**Background**

People who sleep in small bedrooms need somewhere beside the bed for a lamp, a few books and the things they want out of sight. We want a free-standing bedside table with one drawer. It must also look right beside a sofa. We expect to sell 2,000 a year.

We are a furniture maker. Our own shops and regular suppliers cover solid timber, sheet goods, metalwork, coating, plastics, glass, upholstery and bought hardware.

**Goals**

- A square top, at least 450 mm each way, between 400 and 500 mm above the floor.
- A drawer that takes an A4 book lying flat, is at least 90 mm deep inside and opens at least 250 mm.
- The look of oak, with surfaces that wipe clean.
- At least 180 mm of clear height under the middle, for cleaning.
- Legs that come off for shipping, leaving a body no more than 270 mm high.

**Constraints**

- At most 550 mm wide, and 600 mm deep over the handle with the drawer shut.
- At most 22 kg, so that one person can move it.
- The top carries 50 kg spread over it. With the drawer shut, the table also stays standing when all of that is set along one side edge.
- The drawer carries 10 kg spread over its floor. With that load, the drawer fully open and nothing on the top, the table stays standing while a hand rests on the handle with 40 N. There is no wall fixing.
- The handle takes a 250 N tug with the drawer at its end stop, and a foot takes a 200 N sideways kick, both with the table held.
- The drawer lasts 15,000 openings.
- It stands steady on floors up to 5 mm out of level.
- Use is indoors, in dry rooms.

# The design

**What tips the table**

Tipping decides more of this design than strength does. The hard case is the open drawer: 10 kg inside, a hand on the handle, nothing on top and no wall fixing. The drawer's reach, the position of the front feet and the table's weight have to be settled together. The second case is 50 kg along one side edge, which sets how far apart the feet stand sideways.

**A 500 mm box on leaning frames**

The top is 500 mm square and 450 mm high. Below it is a box with its underside at 216 mm, carried by two steel frames, one on each side. Each frame has two legs joined by a crossbar and a mounting plate. The legs splay 10 degrees front to back, and the frame leans outward 16 degrees.

Upright legs from the same plates would be simpler, but they fail both cases. With the drawer open, the 193 N table has its centre of mass an estimated 173 mm behind the front feet, which gives 33.4 Nm. The drawer load acts 95 mm in front of the feet and takes 9.5 Nm. The rest, over the 302 mm to the handle, holds 79 N. Upright legs put the front feet 37 mm further back, and only about 38 N is left, short of the 40 N.

Sideways, the feet stand 209 mm from the centre line. A 500 N load on the edge, 41 mm outside them, tips with 20 Nm against 40 Nm. Upright legs would stand at 151 mm, where 49 Nm meets 29 Nm and the table falls.

**How far the drawer may run**

The drawer is 355 mm long and runs out 250 mm. On plain wooden runners only about 102 mm would stay inside the cabinet. The loaded drawer and the hand make about 24 Nm there, so the runners would see some 230 N at the drawer's rear corners. Bought three-rail ball slides, rated 25 kg, avoid that.

A 300 mm slide would leave only the last 55 mm of the drawer's inside under the top. It also moves the load and the hand 50 mm forward, and the table then holds 49 N on the handle, or only about 21 N when the load lies 100 mm further forward. The 250 mm slide opens just what the brief asks. The last 105 mm of the inside remains under the top, but 235 mm is open, so an A4 book laid across the drawer, 210 mm deep, still lifts straight out.

The slides are 12.7 mm thick and take a gap of 12.7 to 13.5 mm. The drawer is 443.8 mm wide in a 470 mm opening, so each gap is 13.1 mm. Boards 0.2 mm thick or thin move it to 12.8 or 13.4 mm, still in range.

**A top that must not sag onto the handle**

The drawer front fills the front of the box, so no rail supports the top there. The front stops 4 mm below the top, and the 2 mm handle lying on its edge leaves 2 mm. A plain 15 mm MDF top with 500 N spread over its 470 mm span sags about 1.9 mm when new (5FL³/384EI, E = 2,500 N/mm²), which leaves almost nothing of that gap.

A solid 37 mm top would be stiff but adds about 2.4 kg and takes the table to about 22.0 kg, with nothing left below the limit. Instead, four strips 60 mm wide and 22 mm thick are glued under the rim of a 15 mm board. Eight dowels locate them, and a 37 mm wide band on each edge hides the glue line. The strips raise the section from 140,000 to about 910,000 mm⁴, so the same load sags the top about 0.3 mm when new. Even tripled by creep, that leaves 1 mm of the gap.

**Boards, bands and joints**

The panels are 15 mm melamine-faced MDF, which gives the oak look and wipes clean. The strips are raw MDF and the top's underside has a paper that takes glue. Panels are sawn from sheet, then bored and grooved on a CNC router; holes in the edges are bored in a jig. Face holes therefore come from one side wherever possible. Edges that show get 1 mm ABS bands, and the panels are cut smaller to suit.

Nothing may show outside, so the top is drawn onto the sides by four cam connectors, and the drawer front onto the drawer sides by four more. Screws come up through the bottom into the sides and back. The back, dowelled between the sides, stops the box from racking.

The front covers the sides and bottom and sits flush with the top's edge. That is why the top overhangs the cabinet by 18 mm: 15 for the front and 3 for the gap behind it.

The drawer base is 4 mm faced MDF, held in grooves on all four sides.

**Steel frames that unbolt**

Legs and crossbars are 60 x 20 x 1.5 mm mild steel tube, mitre sawn. Both ends of a leg are cut level with the floor, so one leg serves all four corners. The 3 mm mounting plates are laser cut. At 8,000 a year the small plates that close the leg ends are stamped. Each frame is MIG welded in a jig and powder coated; nuts and feet go in afterwards.

Four M6 bolts hold each frame. They screw into T-nuts pressed into the bottom from above, so the board is clamped between flange and plate and no thread pulls on MDF. The plate sits 16 mm inboard of the legs. Without that shift the outer bolts would lie above the crossbar, which would block a driver from below.

**Bought parts**

The slides, cam connectors, dowels, screws, T-nuts, rivet nuts and levelling feet are catalogue items. So is the 120 mm aluminium edge pull. Its leg lies behind the drawer front, so a tug presses it against the board and does not draw its screws.

**Order of assembly**

1. Weld and coat the frames, set the rivet nuts and screw in the feet.
2. Glue the strips under the top board and band all exposed edges.
3. Press the T-nuts into the bottom and screw the slides to the sides.
4. Join the sides and back, set them on the bottom and screw up from below.
5. Set on the top, lock its cams, and bolt on the frames.
6. Screw the drawer sides to the back, slide in the base, and lock on the front with its pull.
7. Pull out the slides' inner rails, set the drawer between them, screw them to its sides and push it in.

**Check against the brief**

- Top size and height: met, 500 mm square at 450 mm.
- Width and depth: met, 500 mm and about 523 mm over the pull.
- Drawer: met. It is 340 x 414 mm inside and 104 mm deep, and opens 250 mm.
- Look and cleaning of surfaces: met with melamine and printed bands. The top's side edges carry the same oak print as the other bands, since a darker edge there would spoil the look of oak. The back is faced and the rear edges are banded too, so the table can also stand beside a sofa. Standing water would still swell the MDF at a joint.
- Clear height: met, 208 mm under the bolt heads.
- Body without legs: met, 234 mm high.
- Mass: met, 19.6 kg. That is 17.5 litres of MDF at 0.75 kg/l (13.2 kg), about 5.3 kg of frames, and the slides and fittings.
- 50 kg on the top: met for the board. Ignoring the strips, 500 x 470 / 8 over 498 x 15² / 6 gives 1.6 N/mm², against about 20 for MDF.
- 50 kg along a side edge: met for tipping, 20 Nm against 40 Nm. The frames are to be tested: on an uneven floor one foot may carry about 650 N, 58 mm outside the leg's top, and that 38 Nm bends the mounting plate almost as hard as the kick below.
- 10 kg in the drawer: met for strength. The base sees at most 3.9 N/mm² (100 x 340 / 8 over 414 x 4² / 6). Its slow sag is to be tested; if the base creeps out of its grooves, it has to be thicker and the grooves wider.
- Hand on the open drawer: met, 79 N against 40 N ((33.4 - 9.5) / 0.302). This holds for a load spread over the drawer; 100 mm further forward, the same 10 kg leaves about 46 N ((33.4 - 19.5) / 0.302). A harder lean still tips the table, so its instructions have to warn against leaning on the open drawer.
- 250 N tug: to be tested. Pivoting on the lower cam bolts, each upper one sees about 240 N (250 x 121 / 64 / 2) on 11 mm of thread in MDF. A 15 mm board has little room for more, so if they draw out, the front has to be thicker. The test must also cover the slides' plastic end stops, which take 125 N each.
- 200 N kick: to be tested. The leg sees only 13 N/mm² (200 x 204 over 3,250 mm³), but the 3 mm plate between leg and bolts bends much harder. Its stress under this and the edge load has to be worked out before release, and the plate made thicker if it yields.
- 15,000 openings: to be tested on the bought slides.
- Uneven floor: met. Each foot screws out 7 mm with the nut's whole thread engaged.

design.py (build123d, millimetres) builds the pieces and their assembly, and ends with product, the parts list, where each made piece names the folder of its shop programs. Its other words: bodies: what moves as one, the first standing still; joins: how the copies of a body hold; joints: a tree, each at 0 in the pose drawn; after: joints that move first; lifted: off the floor for this move; stops: copies that meet at the end of a range; order: each copy with the way it comes from, and how far; show: about six seconds of the product at work; set: formed after fitting; comes_out: pulls right out; carries: the load of its use; yearly: how many are made in a year; spec: the ratings, loads, sizes and flows of such a product.

FILE: design.py
"""Bedside table: a melamine-faced MDF box with one drawer on ball-bearing slides, on two welded steel A-frames."""

from math import cos, radians, sin, tan

from build123d import *


FRONT, REAR, RIGHT, LEFT, UP, DOWN = (1, 0, 0), (-1, 0, 0), (0, 1, 0), (0, -1, 0), (0, 0, 1), (0, 0, -1)
STANDING, HANGING = (Align.CENTER, Align.CENTER, Align.MIN), (Align.CENTER, Align.CENTER, Align.MAX)
BOTH = (-1, 1)

# Cabinet; the drawer opens toward +x
SIZE, HEIGHT, CLEAR = 500, 450, 216
BOARD, BAND = 15, 1
OVERHANG = 18  # of the top, at the front
STRIP_W, STRIP_T = 60, 22  # build-up of raw MDF under the top's rim
STRIP_DOWELS = (-160, 160)  # along each strip; they locate it on the top board
BACK_INSET = 5
SAW_PLAY = 0.5  # for a piece that lies between others
TOP_T = BOARD + STRIP_T
CORE, INSIDE = SIZE - 2 * BAND, SIZE - 2 * BOARD
CASE_D, CASE_X, CASE_FRONT = SIZE - OVERHANG, -OVERHANG / 2, SIZE / 2 - OVERHANG
FLOOR, CEILING = CLEAR + BOARD, HEIGHT - TOP_T
SIDE_H, SIDE_Y = CEILING - FLOOR, (SIZE - BOARD) / 2
STRIP_AT = (CORE - STRIP_W) / 2
BACK_X, BACK_L = -SIZE / 2 + BACK_INSET + BOARD / 2, INSIDE - SAW_PLAY

# Standard 15 mm cam connectors with 34 mm bolts, 8 x 30 dowels and wood screws
CAM_D, CAM_DEEP, CAM_REACH = 15, 12, 34
BOLT_HOLE, BOLT_HOLE_DEEP = 8, CAM_REACH - 4  # from the edge into the cam's bore
BOLT_D, BOLT_THREAD, BOLT_PILOT, BOLT_NECK, BOLT_HEAD = 6, 11, 5, 3.4, 6.5
DOWEL_D, DOWEL_L, DOWEL_IN_FACE = 8, 30, 10
DOWEL_FACE_DEEP, DOWEL_EDGE_DEEP = DOWEL_IN_FACE + 1, DOWEL_L - DOWEL_IN_FACE
SCREW_D, SCREW_L, SCREW_HEAD, PAN_L = 3.5, 40, 7, 12
SCREW_HOLE, PILOT, FACE_DEEP, EDGE_DEEP = 4, 2.5, 12, SCREW_L - BOARD + 2
CAM_X = (-150, 150)  # also the screws under the sides
DOWEL_X = (-182, 182)
BACK_DOWEL_Z, BACK_SCREW_Y = (43, 139), (-96, 96)
SIDE_DOWELS = [(x, s * SIDE_Y) for s in BOTH for x in DOWEL_X]
TOP_DOWELS = [(x, s * STRIP_AT) for s in BOTH for x in STRIP_DOWELS] + [(s * STRIP_AT, y) for s in BOTH for y in STRIP_DOWELS]
BOTTOM_SCREWS = [(x, s * SIDE_Y) for s in BOTH for x in CAM_X] + [(BACK_X, y) for y in BACK_SCREW_Y]

# Slides: standard side mount, 12.7 thick, cabinet holes at multiples of 32 apart; from each rail's front end and the cabinet side
SLIDE_L, SLIDE_T, SLIDE_Z = 250, 12.7, 320
SLIDE_PLAY = 0.4  # such a slide takes a gap of 12.7 to 13.5, which its spring tabs bridge
TAB_L, TAB_W, TAB_PAD, TAB_SLIT = 18, 14, 6, 2  # from the screw to the root; across; flat round the screw; lanced gap
MIDDLE_STROKE, INNER_STROKE = 100, 150
OUTER_H, MIDDLE_H, INNER_H, RAIL_T = 42, 35, 25, 1.2
OUTER_LIP, MIDDLE_LIP, INNER_LIP = 8.5, 11, 7.2
MIDDLE_WEB, RIB_Z, RIB_FOOT, RIB_TOP = 4, 5.5, 18, 13
BUFFER_L, STOP_L, LUG_L = 10, 15, 4
RAIL_HOLE, RAIL_SLOT = 4.5, 9.5
OUTER_HOLES, SETBACK = (35, 99, 195), 2  # the first screw stands the standard 37 behind the cabinet's edge
SLIDE_X = CASE_FRONT - SETBACK
INNER_HOLES, LEVEL_SLOTS, UPRIGHT_SLOTS = (57.5, 121.5, 215), (32, 96), (48, 112)
WINDOWS, WINDOW_H = ((31, 12), (55, 16)), 11  # place and length
BRIDGE_X, BRIDGE_L, BRIDGE_RISE = 42, 10, 0.6  # pressed out between the windows
CLIP = [(-14, -11), (-10, -11), (-10, -7), (-4, 0), (-10, 7), (-10, 11), (-14, 11)]  # holds the front stop
OUTER_BALLS, INNER_BALLS, BALL_PLAY = (18.8, 7, 3.5), (14.3, 9, 4.5), 0.03  # a row's y, z and diameter
INNER_SCREWS = (LEVEL_SLOTS[0], UPRIGHT_SLOTS[0], INNER_HOLES[-1])
STROKE, NOSE = MIDDLE_STROKE + INNER_STROKE, MIDDLE_STROKE - BUFFER_L
MIDDLE_L, WEB_Z = SLIDE_L - 2 * BUFFER_L, SLIDE_T - RAIL_T

# Drawer, from the front's rear face at the height of the slides
DRAWER_L, DRAWER_H = 355, 120
DRAWER_W = INSIDE - 2 * (SLIDE_T + SLIDE_PLAY)
DRAWER_INSIDE = DRAWER_W - 2 * BOARD
TOP_GAP, SHUT_GAP = 4, OVERHANG - BOARD
DRAWER_X = CASE_FRONT + SHUT_GAP + STROKE
FRONT_TOP, FRONT_LOW = CEILING - TOP_GAP - SLIDE_Z, CLEAR - SLIDE_Z
FRONT_CORE_H, FRONT_MID = FRONT_TOP - FRONT_LOW - 2 * BAND, (FRONT_TOP + FRONT_LOW) / 2
DRAWER_CAM_Z = (-32, 32)
DRAWER_BACK_X, DRAWER_SCREW_Z = BOARD / 2 - DRAWER_L, (-24, 32)
BASE_T, BASE_Z, GROOVE_W, GROOVE_DEEP = 4, -46, 4.5, 6
FRONT_GROOVE_L = DRAWER_INSIDE + 2 * GROOVE_DEEP  # between its round ends

# Stock edge pull, from the front's top rear edge
PULL_L, PULL_T, PULL_CORNER, PULL_BEAD = 120, 2, 10, 3
PULL_RISE, PULL_TIP = (21, 0.4), (36, -3)  # on the underside of the arched lip
PULL_LEG, PULL_HOLE_Y, PULL_HOLE_Z = 30, (-48, 48), -12  # stock 96 mm hole centres

# Leg frames
TUBE_W, TUBE_H, TUBE_WALL, TUBE_R = 20, 60, 1.5, 3
SPLAY, LEAN = 10, 16  # the legs in their frame; the frame outward
FOOT_X, FOOT_Y, FOOT_D, FOOT_H = 229, 210, 20, 9
BAR_Z = 79
VENT, VENTS = 4, [(s * 190, 24, -TUBE_W / 2) for s in BOTH]  # they drain the crossbar along its low edge
PLATE_L, PLATE_W, PLATE_T, PLATE_R = 440, 110, 3, 6
PLATE_IN = 16  # the plate lies inboard of the legs, so that a driver reaches its bolts past the crossbar
PLATE_HOLES = [(x, y) for x in (-150, 150) for y in (-14, 44)]
PLUG_W, PLUG_L, PLUG_T, PLUG_R = 20, 62, 2.5, 3  # lies on the tube's cut end and is welded round its edge
NUT_HOLE, NUT_D, NUT_H, NUT_THREAD = 9.3, 9, 11, 7  # M6 rivet nuts as set; the hole allows for the powder
FLANGE_D, FLANGE_T, BULGE_D, STUD_L = 13, 1.5, 13, 20
M6, M6_HOLE, M6_L, BUTTON_D, BUTTON_H = 6, 7, 16, 10.5, 3.3  # ISO 7380 bolts
WASHER_D, WASHER_BORE, WASHER_T = 12, 6.4, 1.6  # ISO 7089
INSERT_D, INSERT_L, INSERT_FLANGE_D, INSERT_FLANGE_T = 7.5, 9, 19, 1.2  # M6 T-nuts; the bolts clamp the board between flange and plate
SEAT_D, SEAT_DEEP = 20, 1.5  # sinks the flange under the cabinet's floor
LEG_LOW, LEG_TOP = FOOT_H + PLUG_T, CLEAR - PLATE_T
SPREAD, TILT = tan(radians(SPLAY)) / cos(radians(LEAN)), tan(radians(LEAN))  # a leg's run in x and y per mm of height
PLATE_Y = FOOT_Y - (LEG_TOP - FOOT_H) * TILT - PLATE_IN
LEG_L = (LEG_TOP - LEG_LOW) / cos(radians(LEAN)) / cos(radians(SPLAY))
BAR_L = 2 * (FOOT_X - (BAR_Z - FOOT_H) * SPREAD) - TUBE_W / cos(radians(SPLAY))
PLUG_SKEW = PLUG_L / 2 * sin(radians(LEAN)) * tan(radians(SPLAY))
PLUG_CORNERS = [(a * PLUG_W / 2 - b * PLUG_SKEW, b * PLUG_L / 2) for a, b in ((-1, -1), (1, -1), (1, 1), (-1, 1))]
INSERTS = [(CASE_X + x, s * (PLATE_Y - y)) for s in BOTH for x, y in PLATE_HOLES]


def slab(x, y, z):
    with BuildPart() as p:
        Box(x, y, z)
    return p.part


def other_hand(part):
    with BuildPart() as p:
        mirror(part, Plane.XZ)
    return p.part


# Cabinet


def make_top_board():
    """Melamine on top; the underside has a balancing paper that takes glue."""
    with BuildPart() as p:
        Box(CORE, CORE, BOARD, align=STANDING)
        with Locations(TOP_DOWELS):
            Hole(DOWEL_D / 2, DOWEL_FACE_DEEP)
    return p.part


def make_cross_strip():
    with BuildPart() as p:
        Box(STRIP_W, CORE - 2 * (STRIP_W + SAW_PLAY), STRIP_T, align=STANDING)
        with Locations([(0, y) for y in STRIP_DOWELS]):
            Hole(DOWEL_D / 2)
    return p.part


def make_side_strip():
    with BuildPart() as p:
        Box(CORE, STRIP_W, STRIP_T, align=STANDING)
        with Locations([(x, 0) for x in STRIP_DOWELS]):
            Hole(DOWEL_D / 2)
        with Locations([(x, STRIP_AT - SIDE_Y) for x in CAM_X]):
            Hole(BOLT_PILOT / 2, FACE_DEEP)
        with Locations([(x, STRIP_AT - SIDE_Y) for x in DOWEL_X]):
            Hole(DOWEL_D / 2, DOWEL_FACE_DEEP)
    return p.part


def make_left_side():
    """Origin: on the lower edge of the inner face."""
    with BuildPart() as p:
        with Locations((CASE_X, -BOARD / 2)):
            Box(CASE_D - 2 * BAND, BOARD, SIDE_H, align=STANDING)
        with Locations(Plane.XZ):
            with Locations([(x, SIDE_H - CAM_REACH) for x in CAM_X]):
                Hole(CAM_D / 2, CAM_DEEP)
            with Locations([(BACK_X, z) for z in BACK_DOWEL_Z]):
                Hole(DOWEL_D / 2, DOWEL_FACE_DEEP)
            with Locations([(SLIDE_X - x, SLIDE_Z - FLOOR) for x in OUTER_HOLES]):
                Hole(PILOT / 2, FACE_DEEP)
        with Locations([(x, -BOARD / 2, SIDE_H) for x in CAM_X]):
            Hole(BOLT_HOLE / 2, BOLT_HOLE_DEEP)
        with Locations([(x, -BOARD / 2, z) for x in DOWEL_X for z in (0, SIDE_H)]):
            Hole(DOWEL_D / 2, DOWEL_EDGE_DEEP)
        with Locations([(x, -BOARD / 2) for x in CAM_X]):
            Hole(PILOT / 2, EDGE_DEEP)
    return p.part


def make_right_side():
    return other_hand(make_left_side())


def make_back():
    with BuildPart() as p:
        Box(BOARD, BACK_L, SIDE_H - SAW_PLAY, align=STANDING)
        with Locations([Plane.XZ.offset(s * BACK_L / 2) for s in BOTH]), Locations([(0, z) for z in BACK_DOWEL_Z]):
            Hole(DOWEL_D / 2, DOWEL_EDGE_DEEP)
        with Locations([(0, y) for y in BACK_SCREW_Y]):
            Hole(PILOT / 2, EDGE_DEEP)
    return p.part


def make_bottom():
    with BuildPart() as p:
        with Locations((CASE_X, 0)):
            Box(CASE_D - 2 * BAND, CORE, BOARD, align=STANDING)
        with Locations(Plane.XY.offset(BOARD)), Locations(SIDE_DOWELS):
            Hole(DOWEL_D / 2, DOWEL_FACE_DEEP)
        with Locations(Plane.XY.offset(BOARD)), Locations(INSERTS):
            CounterBoreHole(INSERT_D / 2, SEAT_D / 2, SEAT_DEEP)
        with Locations(BOTTOM_SCREWS), Locations(Rot(X=180)):
            CounterSinkHole(SCREW_HOLE / 2, SCREW_HEAD / 2, counter_sink_angle=90)
    return p.part


# Drawer


def make_drawer_front():
    with BuildPart() as p:
        with Locations((BOARD / 2, 0, FRONT_MID)):
            Box(BOARD, CORE, FRONT_CORE_H)
        with BuildSketch(Plane.YZ), Locations((0, BASE_Z)):
            SlotCenterToCenter(FRONT_GROOVE_L, GROOVE_W)
        extrude(amount=GROOVE_DEEP, mode=Mode.SUBTRACT)
        with Locations(Plane.YZ):
            with Locations([(s * (DRAWER_W - BOARD) / 2, z) for s in BOTH for z in DRAWER_CAM_Z]):
                Hole(BOLT_PILOT / 2, FACE_DEEP)
            with Locations([(y, FRONT_TOP + PULL_HOLE_Z) for y in PULL_HOLE_Y]):
                Hole(PILOT / 2, FACE_DEEP)
    return p.part


def make_left_drawer_side():
    """Origin: on the front edge of the outer face."""
    with BuildPart() as p:
        with Locations((-DRAWER_L / 2, BOARD / 2, -BAND / 2)):
            Box(DRAWER_L, BOARD, DRAWER_H - BAND)
        with Locations((-DRAWER_L / 2, BOARD - GROOVE_DEEP / 2, BASE_Z)):
            Box(DRAWER_L, GROOVE_DEEP, GROOVE_W, mode=Mode.SUBTRACT)
        with Locations(Plane.XZ):
            with Locations([(-CAM_REACH, z) for z in DRAWER_CAM_Z]):
                Hole(CAM_D / 2, CAM_DEEP)
            with Locations([(-SHUT_GAP - SETBACK - x, 0) for x in INNER_SCREWS]):
                Hole(PILOT / 2, FACE_DEEP)
            with Locations([(DRAWER_BACK_X, z) for z in DRAWER_SCREW_Z]):
                CounterSinkHole(SCREW_HOLE / 2, SCREW_HEAD / 2, counter_sink_angle=90)
        with Locations(Plane.YZ), Locations([(BOARD / 2, z) for z in DRAWER_CAM_Z]):
            Hole(BOLT_HOLE / 2, BOLT_HOLE_DEEP)
    return p.part


def make_right_drawer_side():
    return other_hand(make_left_drawer_side())


def make_drawer_back():
    with BuildPart() as p:
        with Locations((0, 0, -BAND / 2)):
            Box(BOARD, DRAWER_INSIDE, DRAWER_H - BAND)
        with Locations(((BOARD - GROOVE_DEEP) / 2, 0, BASE_Z)):
            Box(GROOVE_DEEP, DRAWER_INSIDE, GROOVE_W, mode=Mode.SUBTRACT)
        with Locations([Plane.XZ.offset(s * DRAWER_INSIDE / 2) for s in BOTH]), Locations([(0, z) for z in DRAWER_SCREW_Z]):
            Hole(PILOT / 2, EDGE_DEEP)
    return p.part


def make_drawer_base():
    tongues = 2 * (GROOVE_DEEP - SAW_PLAY)
    return slab(DRAWER_L - BOARD + tongues, DRAWER_INSIDE + tongues, BASE_T)


def pull_section():
    with BuildSketch() as section:
        with BuildLine():
            Polyline((0, -PULL_LEG), (0, 0), (BOARD, 0))
            rise = TangentArc((BOARD, 0), PULL_RISE, tangent=(1, 0))
            lip = TangentArc(PULL_RISE, PULL_TIP, tangent=rise % 1)
            offset(amount=PULL_T, side=Side.LEFT)
        make_face()
        with Locations(lip @ 1 + (lip % 1).rotate(Axis.Z, 90) * (PULL_T - PULL_BEAD / 2)):
            Circle(PULL_BEAD / 2)
    return section.sketch


def make_pull():
    with BuildPart() as p:
        with BuildSketch(Plane.XZ):
            add(pull_section())
        extrude(amount=PULL_L / 2, both=True)
        with BuildSketch():
            RectangleRounded(2 * p.part.bounding_box().max.X, PULL_L, PULL_CORNER)
        extrude(amount=PULL_LEG, both=True, mode=Mode.INTERSECT)
        with Locations(Plane.YZ), Locations([(y, PULL_HOLE_Z) for y in PULL_HOLE_Y]):
            Hole(SCREW_HOLE / 2)
    return p.part


# Edge bands, at their finished sizes; they go on oversize and are trimmed flush with eased edges


def make_top_long_band():
    return slab(BAND, SIZE, TOP_T)


def make_top_side_band():
    return slab(CORE, BAND, TOP_T)


def make_long_band():
    return slab(BAND, SIZE, BOARD)


def make_bottom_band():
    return slab(CASE_D - 2 * BAND, BAND, BOARD)


def make_side_band():
    return slab(BAND, BOARD, SIDE_H)


def make_front_band():
    return slab(BOARD, BAND, FRONT_CORE_H)


def make_drawer_side_band():
    return slab(DRAWER_L, BOARD, BAND)


def make_drawer_back_band():
    return slab(BOARD, DRAWER_INSIDE, BAND)


# Leg frames, MIG welded and dressed; the beads are left off


def make_leg():
    """Along z; both ends are cut level with the floor, so one leg serves all four corners."""
    level = Rot(Y=SPLAY) * Rot(X=LEAN)
    with BuildPart() as p:
        with BuildSketch():
            RectangleRounded(TUBE_W, TUBE_H, TUBE_R)
            offset(amount=-TUBE_WALL, mode=Mode.SUBTRACT)
        extrude(amount=LEG_L, both=True)
        split(bisect_by=Plane(Pos(Z=LEG_L / 2) * level), keep=Keep.BOTTOM)
        split(bisect_by=Plane(Pos(Z=-LEG_L / 2) * level), keep=Keep.TOP)
    return p.part


def make_crossbar():
    with BuildPart() as p:
        with BuildSketch(Plane.YZ):
            RectangleRounded(TUBE_H, TUBE_W, TUBE_R)
            offset(amount=-TUBE_WALL, mode=Mode.SUBTRACT)
        extrude(amount=BAR_L, both=True)
        for s in BOTH:
            split(bisect_by=Plane(Pos(X=s * BAR_L / 2) * Rot(Y=s * (90 - SPLAY))), keep=Keep.BOTTOM)
        with Locations(VENTS):
            Hole(VENT / 2, 2 * TUBE_WALL)
    return p.part


def make_mounting_plate():
    with BuildPart() as p:
        with BuildSketch():
            RectangleRounded(PLATE_L, PLATE_W, PLATE_R)
        extrude(amount=PLATE_T)
        with Locations(PLATE_HOLES):
            Hole(M6_HOLE / 2)
    return p.part


def make_end_plug():
    with BuildPart() as p:
        with BuildSketch() as outline:
            Polygon(*PLUG_CORNERS)
            fillet(outline.vertices(), PLUG_R)
        extrude(amount=PLUG_T / 2, both=True)
        Hole(NUT_HOLE / 2)
    return p.part


# Bought slide; each row of caged balls is one bead


def rail(half, length):
    """A rolled strip along half of its centre line and the mirror image."""
    with BuildPart() as p:
        with BuildSketch(Plane.YZ):
            with BuildLine():
                FilletPolyline(*half, *[(-y, z) for y, z in reversed(half)], radius=RAIL_T)
                offset(amount=RAIL_T / 2)
            make_face()
        extrude(amount=length, dir=REAR)
    return p.part


def ball_rows(balls, length, play=0):
    y, z, d = balls
    with BuildPart() as p:
        with BuildSketch(Plane.YZ), Locations((-y, z), (y, z)):
            Circle(d / 2 + play)
        extrude(amount=-length)
    return p.part


def make_outer_rail():
    y = (OUTER_H - RAIL_T) / 2
    tab = [(TAB_PAD, -SLIDE_PLAY), (-TAB_PAD, -SLIDE_PLAY), (-TAB_L, 0)]
    with BuildPart() as p:
        add(rail([(y, OUTER_LIP), (y, RAIL_T / 2)], SLIDE_L))
        add(ball_rows(OUTER_BALLS, SLIDE_L / 2))
        with Locations((-LUG_L / 2, 0)):
            Box(LUG_L, 12, RIB_Z - BRIDGE_RISE - 0.2, align=STANDING)  # stops the middle rail
        with BuildSketch(), Locations([(-x - TAB_L, 0) for x in OUTER_HOLES]):
            Rectangle(TAB_L + TAB_PAD + TAB_SLIT, TAB_W + 2 * TAB_SLIT, align=(Align.MIN, Align.CENTER))
        extrude(amount=RAIL_T, mode=Mode.SUBTRACT)
        with BuildSketch(Plane.XZ), Locations([(-x, 0) for x in OUTER_HOLES]):
            Polygon(*tab, *[(x, z + RAIL_T) for x, z in reversed(tab)], align=None)
        extrude(amount=TAB_W / 2, both=True)
        with Locations([(-x, 0) for x in OUTER_HOLES]):
            Hole(RAIL_HOLE / 2)
    return p.part


def make_middle_rail():
    y = (MIDDLE_H - RAIL_T) / 2
    with BuildPart() as p:
        add(rail([(y, MIDDLE_LIP), (y, MIDDLE_WEB), (RIB_FOOT / 2, MIDDLE_WEB), (RIB_TOP / 2, RIB_Z + RAIL_T / 2)], MIDDLE_L))
        add(ball_rows(INNER_BALLS, SLIDE_L / 3))
        add(ball_rows(OUTER_BALLS, MIDDLE_L, BALL_PLAY), mode=Mode.SUBTRACT)
        with Locations((-NOSE - 1.5 * LUG_L, 0, RIB_Z)):
            Box(LUG_L, 8, 2.1, align=HANGING)  # meets the outer rail's lug
        with Locations((-BRIDGE_X, 0, RIB_Z)):
            Box(BRIDGE_L, WINDOW_H, BRIDGE_RISE, align=HANGING)
        with BuildSketch():
            Polygon(*CLIP, align=None)
            for x, length in WINDOWS:
                with Locations((-x, 0)):
                    RectangleRounded(length, WINDOW_H, 2.5)
            with Locations([(-NOSE - x, 0) for x in OUTER_HOLES[:2]]):
                SlotOverall(30, 10)  # for the screwdriver
        extrude(amount=SLIDE_T, mode=Mode.SUBTRACT)
    return p.part


def make_inner_rail():
    y = (INNER_H - RAIL_T) / 2
    with BuildPart() as p:
        add(rail([(y, INNER_LIP), (y, SLIDE_T - RAIL_T / 2)], SLIDE_L))
        add(ball_rows(INNER_BALLS, SLIDE_L, BALL_PLAY), mode=Mode.SUBTRACT)
        with Locations((-RAIL_T / 2, 0, WEB_Z)):
            Box(RAIL_T, 18, 4.5, align=HANGING)  # the fold that pushes the middle rail home
        with BuildSketch():
            with Locations([(-x, 0) for x in INNER_HOLES]):
                Circle(RAIL_HOLE / 2)
            with Locations([Pos(X=-x) for x in LEVEL_SLOTS] + [Pos(X=-x) * Rot(Z=90) for x in UPRIGHT_SLOTS]):
                SlotOverall(RAIL_SLOT, RAIL_HOLE)
        extrude(amount=SLIDE_T, mode=Mode.SUBTRACT)
    return p.part


def make_slide_stop():
    with BuildPart() as p:
        with BuildSketch(Plane.XY.offset(RIB_Z)):
            Polygon(*CLIP, align=None)
        extrude(amount=RAIL_T)
        with BuildSketch(Plane.XY.offset(RIB_Z + RAIL_T)), Locations((-STOP_L, 0)):
            RectangleRounded(STOP_L + BUFFER_L - RAIL_T, 20, 2, align=(Align.MIN, Align.CENTER))
        extrude(amount=2.3)
    return p.part


def make_slide_lever():
    """Origin: the shoulder that meets the front stop; the tail passes behind the stop."""
    with BuildPart() as p:
        with BuildSketch(Plane.XY.offset(WEB_Z)):
            RectangleRounded(34, 13, 2, align=(Align.MAX, Align.CENTER))
        extrude(amount=-4)
        with BuildSketch(Plane.XY.offset(WEB_Z)):
            Polygon((0, -4), (24, -3), (34, 0), (24, 3), (0, 4), align=None)
        extrude(amount=-2)
    return p.part

def make_slide_buffer():
    # A little wider than the inner rail's channel, which grips it and keeps the drawer shut
    with BuildPart() as p:
        with BuildSketch(Plane.XY.offset(RAIL_T)):
            SlotOverall(INNER_H - 2 * RAIL_T + 0.4, BUFFER_L, rotation=90)
        extrude(amount=9)
    return p.part

# Bought fittings


def cross_recess(span, width, depth):
    with BuildPart() as p:
        with BuildSketch():
            Rectangle(span, width)
            Rectangle(width, span)
        extrude(amount=-depth)
    return p.part


def make_cam():
    """Locked, with the bolt on +x: half a turn has brought the eccentric wall behind the bolt's head."""
    with BuildPart() as p:
        Cylinder(CAM_D / 2 - 0.05, CAM_DEEP, align=HANGING)
        chamfer(p.edges().sort_by(Axis.Z)[-1], 0.6)
        add(cross_recess(8, 1.6, 2.5), mode=Mode.SUBTRACT)
        with BuildSketch(Plane.XY.offset(-CAM_DEEP)):
            with Locations((-1.5, 0)):
                Circle(4.2)
            Rectangle(CAM_D / 2, BOLT_HEAD, align=(Align.MAX, Align.CENTER))
        extrude(amount=8, mode=Mode.SUBTRACT)
        with Locations(Pos(Z=-BOARD / 2) * Rot(Z=180)):
            Cylinder(CAM_D / 2, BOLT_NECK + 0.2, arc_size=245, align=(Align.NONE, Align.NONE, Align.CENTER), mode=Mode.SUBTRACT)
    return p.part


def make_cam_bolt():
    with BuildPart() as p:
        Cylinder(BOLT_D / 2, BOLT_THREAD, align=HANGING)
        Cylinder(BOLT_HOLE / 2 - 0.1, CAM_REACH - CAM_D / 2 - 0.5, align=STANDING)
        Cylinder(BOLT_NECK / 2, CAM_REACH, align=STANDING)
        with Locations((0, 0, CAM_REACH)):
            Sphere(BOLT_HEAD / 2, arc_size2=25, align=None)
        with Locations(p.faces().sort_by(Axis.Z)[-1]):
            add(cross_recess(4, 1, 2), mode=Mode.SUBTRACT)
    return p.part


def make_dowel():
    with BuildPart() as p:
        with Locations((0, 0, -DOWEL_IN_FACE)):
            Cylinder(DOWEL_D / 2, DOWEL_L, align=STANDING)
        chamfer(p.edges().filter_by(GeomType.CIRCLE), 1)
    return p.part


def wood_screw(head, length):
    r, top = SCREW_D / 2, head[0][1]
    with BuildPart() as p:
        with BuildSketch(Plane.XZ):
            Polygon((0, top), *head, (r, 1.2 * SCREW_D - length), (0.15, -length), (0, -length), align=None)
        revolve()
        with Locations((0, 0, top)):
            add(cross_recess(4, 1, 1.5), mode=Mode.SUBTRACT)
    return p.part


def make_panel_screw():
    return wood_screw([(SCREW_HEAD / 2, 0), (SCREW_D / 2, (SCREW_D - SCREW_HEAD) / 2)], SCREW_L)


def make_pan_screw():
    return wood_screw([(2.4, 2), (SCREW_HEAD / 2, 1), (SCREW_HEAD / 2, 0), (SCREW_D / 2, 0)], PAN_L)


def make_insert():
    # The four prongs that bite into the seat and keep the nut from turning are left off
    with BuildPart() as p:
        Cylinder(INSERT_FLANGE_D / 2, INSERT_FLANGE_T, align=STANDING)
        Cylinder(INSERT_D / 2, INSERT_L, align=HANGING)
        Hole(M6 / 2)
    return p.part


def make_leg_bolt():
    with BuildPart() as p:
        with BuildSketch(Plane.XZ):
            with BuildLine():
                body = Polyline((2.5, BUTTON_H), (0, BUTTON_H), (0, -M6_L), (M6 / 2, -M6_L), (M6 / 2, 0), (BUTTON_D / 2, 0))
                RadiusArc(body @ 0, body @ 1, 4)
            make_face()
        revolve()
        with BuildSketch(Plane.XY.offset(BUTTON_H)):
            RegularPolygon(2, 6, major_radius=False)
        extrude(amount=-2.1, mode=Mode.SUBTRACT)
    return p.part


def make_washer():
    with BuildPart() as p:
        Cylinder(WASHER_D / 2, WASHER_T, align=STANDING)
        Hole(WASHER_BORE / 2)
    return p.part


def make_rivet_nut():
    """As set: the flange under the plug carries the table, and the bulge over it keeps the nut in."""
    with BuildPart() as p:
        Cylinder(FLANGE_D / 2, FLANGE_T, align=HANGING)
        Cylinder(NUT_HOLE / 2, PLUG_T, align=STANDING)
        Cylinder(NUT_D / 2, NUT_H, align=STANDING)
        with Locations((0, 0, PLUG_T)):
            Cylinder(BULGE_D / 2, FLANGE_T, align=STANDING)
        Hole(M6 / 2)
    return p.part


def make_foot():
    with BuildPart() as p:
        Cone(FOOT_D / 2 - 1.5, FOOT_D / 2, FOOT_H - FLANGE_T, align=HANGING)
        fillet(p.edges().sort_by(Axis.Z)[0], 1.5)
        Cylinder(M6 / 2, STUD_L, align=STANDING)
    return p.part


# Places


def at(origin, z_dir, x_dir=None):
    return Plane(origin=origin, x_dir=x_dir, z_dir=z_dir).location


def on_leg(end, z):
    """The axis of a frame's rear (-1) or front (1) leg, or the middle between them (0), at a height."""
    return Pos(end * (FOOT_X - (z - FOOT_H) * SPREAD), (z - FOOT_H) * TILT - FOOT_Y, z)


def slides(x):
    return [at((SLIDE_X + x, s * (INSIDE / 2 - SLIDE_PLAY), SLIDE_Z), (0, -s, 0), FRONT) for s in BOTH]


FRAMES = [Pos(X=CASE_X) * Rot(Z=a) for a in (0, 180)]
FEET = [f * on_leg(e, LEG_LOW) * Pos(Z=-PLUG_T) for f in FRAMES for e in BOTH]
DRAWER = Pos(DRAWER_X, 0, SLIDE_Z)
RIM, CASE_ENDS = (SIZE - BAND) / 2, [CASE_X + s * (CASE_D - BAND) / 2 for s in BOTH]
CAMS = [at((x, s * INSIDE / 2, CEILING - CAM_REACH), (0, -s, 0), UP) for s in BOTH for x in CAM_X]
CAMS += [DRAWER * at((-CAM_REACH, s * DRAWER_W / 2, z), (0, s, 0), FRONT) for s in BOTH for z in DRAWER_CAM_Z]

if __name__ == "__main__":
    dowel, panel_screw, pan_screw, long_band = make_dowel(), make_panel_screw(), make_pan_screw(), make_long_band()
    leg, plug, foot, cam, cam_bolt = make_leg(), make_end_plug(), make_foot(), make_cam(), make_cam_bolt()
    insert, washer, leg_bolt, nut = make_insert(), make_washer(), make_leg_bolt(), make_rivet_nut()
    assembly = Compound(children=[
        Pos(Z=CLEAR) * make_bottom(),  # Bottom-1
        Pos(0, -INSIDE / 2, FLOOR) * make_left_side(),  # Left side-1
        Pos(0, INSIDE / 2, FLOOR) * make_right_side(),  # Right side-1
        Pos(BACK_X, 0, FLOOR) * make_back(),  # Back-1
        Pos(Z=HEIGHT - BOARD) * make_top_board(),  # Top board-1
        *[Rot(Z=a) * Pos(0, -STRIP_AT, CEILING) * make_side_strip() for a in (0, 180)],  # Side strip
        *[Pos(s * STRIP_AT, 0, CEILING) * make_cross_strip() for s in BOTH],  # Cross strip
        DRAWER * make_drawer_front(),  # Drawer front-1
        DRAWER * Pos(Y=-DRAWER_W / 2) * make_left_drawer_side(),  # Left drawer side-1
        DRAWER * Pos(Y=DRAWER_W / 2) * make_right_drawer_side(),  # Right drawer side-1
        DRAWER * Pos(X=DRAWER_BACK_X) * make_drawer_back(),  # Drawer back-1
        DRAWER * Pos((BOARD - DRAWER_L) / 2, 0, BASE_Z - (GROOVE_W - BASE_T) / 2) * make_drawer_base(),  # Drawer base-1
        DRAWER * Pos(Z=FRONT_TOP) * make_pull(),  # Pull-1
        *[Pos(s * RIM, 0, HEIGHT - TOP_T / 2) * make_top_long_band() for s in BOTH],  # Top long band
        *[Pos(0, s * RIM, HEIGHT - TOP_T / 2) * make_top_side_band() for s in BOTH],  # Top side band
        *[Pos(x, 0, CLEAR + BOARD / 2) * long_band for x in CASE_ENDS],  # Long band
        *[DRAWER * Pos(BOARD / 2, 0, z) * Rot(Y=90) * long_band for z in (FRONT_LOW + BAND / 2, FRONT_TOP - BAND / 2)],  # Long band
        *[Pos(CASE_X, s * RIM, CLEAR + BOARD / 2) * make_bottom_band() for s in BOTH],  # Bottom band
        *[Pos(x, s * SIDE_Y, FLOOR + SIDE_H / 2) * make_side_band() for s in BOTH for x in CASE_ENDS],  # Side band
        *[DRAWER * Pos(BOARD / 2, s * RIM, FRONT_MID) * make_front_band() for s in BOTH],  # Front band
        *[DRAWER * Pos(-DRAWER_L / 2, s * (DRAWER_W - BOARD) / 2, (DRAWER_H - BAND) / 2) * make_drawer_side_band() for s in BOTH],  # Drawer side band
        DRAWER * Pos(DRAWER_BACK_X, 0, (DRAWER_H - BAND) / 2) * make_drawer_back_band(),  # Drawer back band-1
        *[f * on_leg(0, LEG_TOP) * Pos(Y=PLATE_IN) * make_mounting_plate() for f in FRAMES],  # Mounting plate
        *[f * on_leg(e, (LEG_LOW + LEG_TOP) / 2) * Rot(-LEAN, -e * SPLAY) * Rot(X=90 - 90 * e) * leg for f in FRAMES for e in BOTH],  # Leg
        *[f * on_leg(0, BAR_Z) * Rot(X=-LEAN) * make_crossbar() for f in FRAMES],  # Crossbar
        *[place * Pos(Z=PLUG_T / 2) * Rot(X=90 - 90 * e) * plug for place, e in zip(FEET, 2 * BOTH)],  # End plug
        *[place * nut for place in FEET],  # Rivet nut
        *[place * Pos(Z=-FLANGE_T) * foot for place in FEET],  # Foot
        *[place * make_outer_rail() for place in slides(0)],  # Outer rail
        *[place * make_slide_buffer() for place in slides(BUFFER_L / 2 - SLIDE_L)],  # Slide buffer
        *[place * make_middle_rail() for place in slides(NOSE)],  # Middle rail
        *[place * make_slide_stop() for place in slides(NOSE)],  # Slide stop
        *[place * make_inner_rail() for place in slides(STROKE)],  # Inner rail
        *[place * make_slide_lever() for place in slides(NOSE - STOP_L)],  # Slide lever
        *[place * cam for place in CAMS],  # Cam
        *[place * at((CAM_REACH, 0, -BOARD / 2), REAR) * cam_bolt for place in CAMS],  # Cam bolt
        *[at((x, y, z), way) * dowel for z, way in ((FLOOR, UP), (CEILING, DOWN)) for x, y in SIDE_DOWELS],  # Dowel
        *[at((BACK_X, s * INSIDE / 2, FLOOR + z), (0, -s, 0)) * dowel for s in BOTH for z in BACK_DOWEL_Z],  # Dowel
        *[at((x, y, HEIGHT - BOARD), DOWN) * dowel for x, y in TOP_DOWELS],  # Dowel
        *[at((x, y, CLEAR), DOWN) * panel_screw for x, y in BOTTOM_SCREWS],  # Panel screw
        *[DRAWER * at((DRAWER_BACK_X, s * DRAWER_W / 2, z), (0, s, 0)) * panel_screw for s in BOTH for z in DRAWER_SCREW_Z],  # Panel screw
        *[place * Pos(-x, 0, RAIL_T - SLIDE_PLAY) * pan_screw for place in slides(0) for x in OUTER_HOLES],  # Pan screw
        *[place * at((-x, 0, WEB_Z), DOWN) * pan_screw for place in slides(STROKE) for x in INNER_SCREWS],  # Pan screw
        *[DRAWER * at((-PULL_T, y, FRONT_TOP + PULL_HOLE_Z), REAR) * pan_screw for y in PULL_HOLE_Y],  # Pan screw
        *[Pos(x, y, FLOOR - SEAT_DEEP) * insert for x, y in INSERTS],  # Insert
        *[at((x, y, LEG_TOP), DOWN) * washer for x, y in INSERTS],  # Washer
        *[at((x, y, LEG_TOP - WASHER_T), DOWN) * leg_bolt for x, y in INSERTS],  # Leg bolt
    ])


def each(name, first, last):
    return [f"{name}-{n}" for n in range(first, last + 1)]


def made(names, material, finish):
    return {name: {"folder": name.lower().replace(" ", "_"), "material": material, "finish": finish} for name in names}


def thread(d, pitch, end, start=0, male=True):
    return {"male": male, "d": d, "pitch": pitch, "from": [0, 0, start], "to": [0, 0, end]}


def slide(body, on, stroke):
    return {"name": body, "type": "slide", "on": on, "moves": body, "at": [SLIDE_X, 0, SLIDE_Z], "axis": FRONT, "range": [-stroke, 0]}


def put(copies, way, travel=50):
    return {"put": copies, "from": way, "travel": travel}


def banded(panel, *first):
    return [{"put": [panel]}, *first, *[put([band], way) for band, way in BANDS[panel].items()]]


def lock(n):
    """A cam drops over its bolt and takes half a turn clockwise."""
    face = Plane(CAMS[n - 1])
    return put([f"Cam-{n}"], face.z_dir) | {"turn": {"at": face.origin, "axis": face.z_dir, "angle": 180}}


def side_steps(panel, n, inward):
    return [*banded(panel), put([f"{part}-{n}" for part in SLIDE_PARTS], inward),
            put(each("Pan screw", 3 * n - 2, 3 * n), inward), put(each("Dowel", 2 * n + 7, 2 * n + 8), inward)]


def frame_steps(n, outward):
    """The frame is powder coated after its plugs are welded in and before its nuts are set."""
    return [{"put": [f"Mounting plate-{n}"]}, put(each("Leg", 2 * n - 1, 2 * n), DOWN), put([f"Crossbar-{n}"], outward, 100),
            *[put(each(name, 2 * n - 1, 2 * n), DOWN) for name in ("End plug", "Rivet nut", "Foot")]]


BANDS = {
    "Top board-1": {"Top side band-1": LEFT, "Top side band-2": RIGHT, "Top long band-1": REAR, "Top long band-2": FRONT},
    "Bottom-1": {"Bottom band-1": LEFT, "Bottom band-2": RIGHT, "Long band-1": REAR, "Long band-2": FRONT},
    "Left side-1": {"Side band-1": REAR, "Side band-2": FRONT},
    "Right side-1": {"Side band-3": REAR, "Side band-4": FRONT},
    "Drawer front-1": {"Front band-1": LEFT, "Front band-2": RIGHT, "Long band-3": DOWN, "Long band-4": UP},
    "Left drawer side-1": {"Drawer side band-1": UP},
    "Right drawer side-1": {"Drawer side band-2": UP},
    "Drawer back-1": {"Drawer back band-1": UP},
}
SLIDE_PARTS = {"Outer rail": ("steel DC01", "zinc steel"), "Slide buffer": ("rubber", "black rubber"),
               "Middle rail": ("steel DC01", "zinc steel"), "Slide stop": ("acetal (POM)", "black plastic"),
               "Inner rail": ("steel DC01", "zinc steel"), "Slide lever": ("acetal (POM)", "black plastic")}
SHUT = {"drawer": -INNER_STROKE, "left rail": -MIDDLE_STROKE, "right rail": -MIDDLE_STROKE}
STRIPS = each("Side strip", 1, 2) + each("Cross strip", 1, 2)
DRAWER_PANELS = ["Drawer front-1", "Left drawer side-1", "Right drawer side-1", "Drawer back-1"]

product = {
    "name": "Bedside table with one drawer",
    "yearly": 2000,
    "pieces": {
        # The wood finishes are melamine paper on the boards and a print on the bands
        **made(["Top board", "Side strip", "Cross strip", "Left side", "Right side", "Back", "Bottom", "Drawer front",
                "Left drawer side", "Right drawer side", "Drawer back", "Drawer base"], "MDF", "oak"),
        **made(["Top long band", "Top side band", "Long band", "Bottom band", "Side band", "Front band",
                "Drawer side band", "Drawer back band"], "ABS", "oak"),
        **made(["Leg", "Crossbar", "Mounting plate", "End plug"], "mild steel S235", "black paint"),  # black powder coat
        "Pull": {"bought": f"edge pull {PULL_L} mm, 96 mm hole centres", "material": "aluminium 6063-T6", "finish": "black anodised"},
        **{part: {"bought": "three-rail ball-bearing drawer slide 250 mm, 25 kg", "material": material, "finish": finish}
           for part, (material, finish) in SLIDE_PARTS.items()},
        "Cam": {"bought": "cam connector 15 x 12", "material": "zinc", "finish": "nickel"},
        "Cam bolt": {"bought": "cam connector bolt 34", "material": "steel", "finish": "zinc steel", "threads": [thread(BOLT_D, -2, -BOLT_THREAD)]},
        "Dowel": {"bought": "fluted wooden dowel 8 x 30", "material": "beech", "finish": "beech"},  # glued in the top board, elsewhere dry
        "Panel screw": {"bought": f"WOOD {SCREW_D}x{SCREW_L}"},
        "Pan screw": {"bought": "low pan head wood screw 3.5 x 12", "material": "steel", "finish": "zinc steel", "threads": [thread(SCREW_D, -1.6, -PAN_L)]},
        "Insert": {"bought": f"four-prong T-nut M6 x {INSERT_L}", "material": "steel", "finish": "zinc steel",
                   "threads": [thread(M6, 1, -INSERT_L, male=False)]},
        "Washer": {"bought": "ISO7089 M6"},
        "Leg bolt": {"bought": f"ISO7380 M6x{M6_L}"},
        "Rivet nut": {"bought": "knurled flat-head rivet nut M6", "material": "steel", "finish": "zinc steel", "set": True,
                      "threads": [thread(M6, 1, NUT_H, NUT_H - NUT_THREAD, male=False)]},
        "Foot": {"bought": f"levelling foot M6 x {STUD_L}, steel stud", "finish": "black plastic", "grams": 7, "threads": [thread(M6, 1, STUD_L)]},
    },
    "bodies": {
        "cabinet": ["Bottom-1"],
        "left rail": ["Middle rail-1", "Slide stop-1"],
        "right rail": ["Middle rail-2", "Slide stop-2"],
        **{f"foot {n}": [f"Foot-{n}"] for n in range(1, 5)},
        "drawer": [*DRAWER_PANELS, *[band for panel in DRAWER_PANELS for band in BANDS[panel]], "Drawer base-1", "Pull-1",
                   *each("Inner rail", 1, 2), *each("Slide lever", 1, 2), *each("Cam", 5, 8), *each("Cam bolt", 5, 8),
                   *each("Panel screw", 7, 10), *each("Pan screw", 7, 14)],
    },
    "joins": [
        *[[band, panel, "glue"] for panel, bands in BANDS.items() for band in bands],  # hot melt
        *[[band, strip, "glue"] for band, strip in zip(BANDS["Top board-1"], STRIPS)],
        *[[copy, "Top board-1", "glue"] for copy in STRIPS + each("Dowel", 13, 20)],  # white glue, in a press
        *[[insert, "Bottom-1", "press"] for insert in each("Insert", 1, 8)],  # pressed home on its prongs
        *[[f"Leg-{n}", other, "weld"] for n in range(1, 5) for other in (f"Mounting plate-{(n + 1) // 2}", f"Crossbar-{(n + 1) // 2}", f"End plug-{n}")],
        *[[f"Rivet nut-{n}", f"End plug-{n}", "crimp"] for n in range(1, 5)],  # upset behind the plug by a mandrel
    ],
    "joints": [
        # The drawer's stroke is the sum of two joints; it rides on both middle rails and takes both along
        slide("left rail", "cabinet", MIDDLE_STROKE),
        slide("drawer", "left rail", INNER_STROKE),
        slide("right rail", "cabinet", MIDDLE_STROKE) | {"after": {"drawer": -MIDDLE_STROKE}},
        # A foot levels over its first 7 turns with the nut's whole thread, and further on it comes out
        *[{"name": f"foot {n}", "type": "screw", "on": "cabinet", "moves": f"foot {n}", "at": place.position, "axis": DOWN,
           "pitch": 1, "range": [0, 360 * STUD_L], "comes_out": True, "lifted": True} for n, place in enumerate(FEET, 1)],
    ],
    "stops": [
        {"joint": "drawer", "at": 0, "between": ["Slide lever-1", "Slide stop-1"]},
        {"joint": "drawer", "at": -INNER_STROKE, "between": ["Inner rail-1", "Slide stop-1"]},
        *[{"joint": name, "at": end, "between": [f"Middle rail-{n}", f"{other}-{n}"]}
          for n, name in ((1, "left rail"), (2, "right rail")) for end, other in ((0, "Outer rail"), (-MIDDLE_STROKE, "Slide buffer"))],
    ],
    "order": [
        *banded("Bottom-1"), put(each("Insert", 1, 8), UP), put(each("Dowel", 1, 4), UP),
        {"group": "left side", "steps": side_steps("Left side-1", 1, RIGHT)},
        {"group": "right side", "steps": side_steps("Right side-1", 2, LEFT)},
        {"group": "walls", "steps": [{"put": ["Back-1"]}, put(["@left side"], LEFT), put(["@right side"], RIGHT)]},
        put(["@walls"], UP), put(each("Panel screw", 1, 6), DOWN), put(each("Dowel", 5, 8), UP),
        {"group": "top", "steps": [*banded("Top board-1", put(each("Dowel", 13, 20), DOWN), *[put([strip], DOWN) for strip in STRIPS]),
                                   put(each("Cam bolt", 1, 4), DOWN)]},
        put(["@top"], UP), *[lock(n) for n in range(1, 5)],
        {"group": "left frame", "steps": frame_steps(1, (0, -1, TILT))}, put(["@left frame"], DOWN),
        {"group": "right frame", "steps": frame_steps(2, (0, 1, TILT))}, put(["@right frame"], DOWN),
        put(each("Washer", 1, 8), DOWN), put(each("Leg bolt", 1, 8), DOWN),
        {"group": "left drawer side", "steps": banded("Left drawer side-1")},
        {"group": "right drawer side", "steps": banded("Right drawer side-1")},
        {"group": "front", "steps": [*banded("Drawer front-1"), put(["Pull-1"], UP), put(each("Pan screw", 13, 14), REAR), put(each("Cam bolt", 5, 8), REAR)]},
        {"group": "drawer", "steps": [
            *banded("Drawer back-1"), put(["@left drawer side"], LEFT), put(each("Panel screw", 7, 8), LEFT),
            put(["@right drawer side"], RIGHT), put(each("Panel screw", 9, 10), RIGHT),
            put(["Drawer base-1"], FRONT, DRAWER_L), put(["@front"], FRONT), *[lock(n) for n in range(5, 9)]]},
        put(["@drawer"], FRONT, DRAWER_L + 10), put(each("Pan screw", 7, 9), LEFT), put(each("Pan screw", 10, 12), RIGHT),
    ],
    "show": [{"move": SHUT, "seconds": 2.5}, {"move": SHUT, "seconds": 1}, {"move": dict.fromkeys(SHUT, 0), "seconds": 2.5}],
    "carries": [{"on": ["Top board-1"], "newtons": 500}, {"on": ["Drawer base-1"], "newtons": 100}],
    "spec": {
        "size": [SIZE / 2 + DRAWER_X + PULL_TIP[0] + PULL_T, SIZE, HEIGHT],
        "loads": [
            # Standing free, as tables this low do: a hand resting on the open, loaded drawer
            {"on": "Pull-1", "newtons": 40, "way": DOWN},
            # For strength, with the table held still: a tug against the stops, a lift and a kick
            {"on": "Pull-1", "newtons": 250, "way": FRONT},
            {"on": "Pull-1", "newtons": 150, "way": UP},
            {"on": "Leg-2", "newtons": 200, "way": LEFT, "at": FEET[1].position},
        ],
    },
}
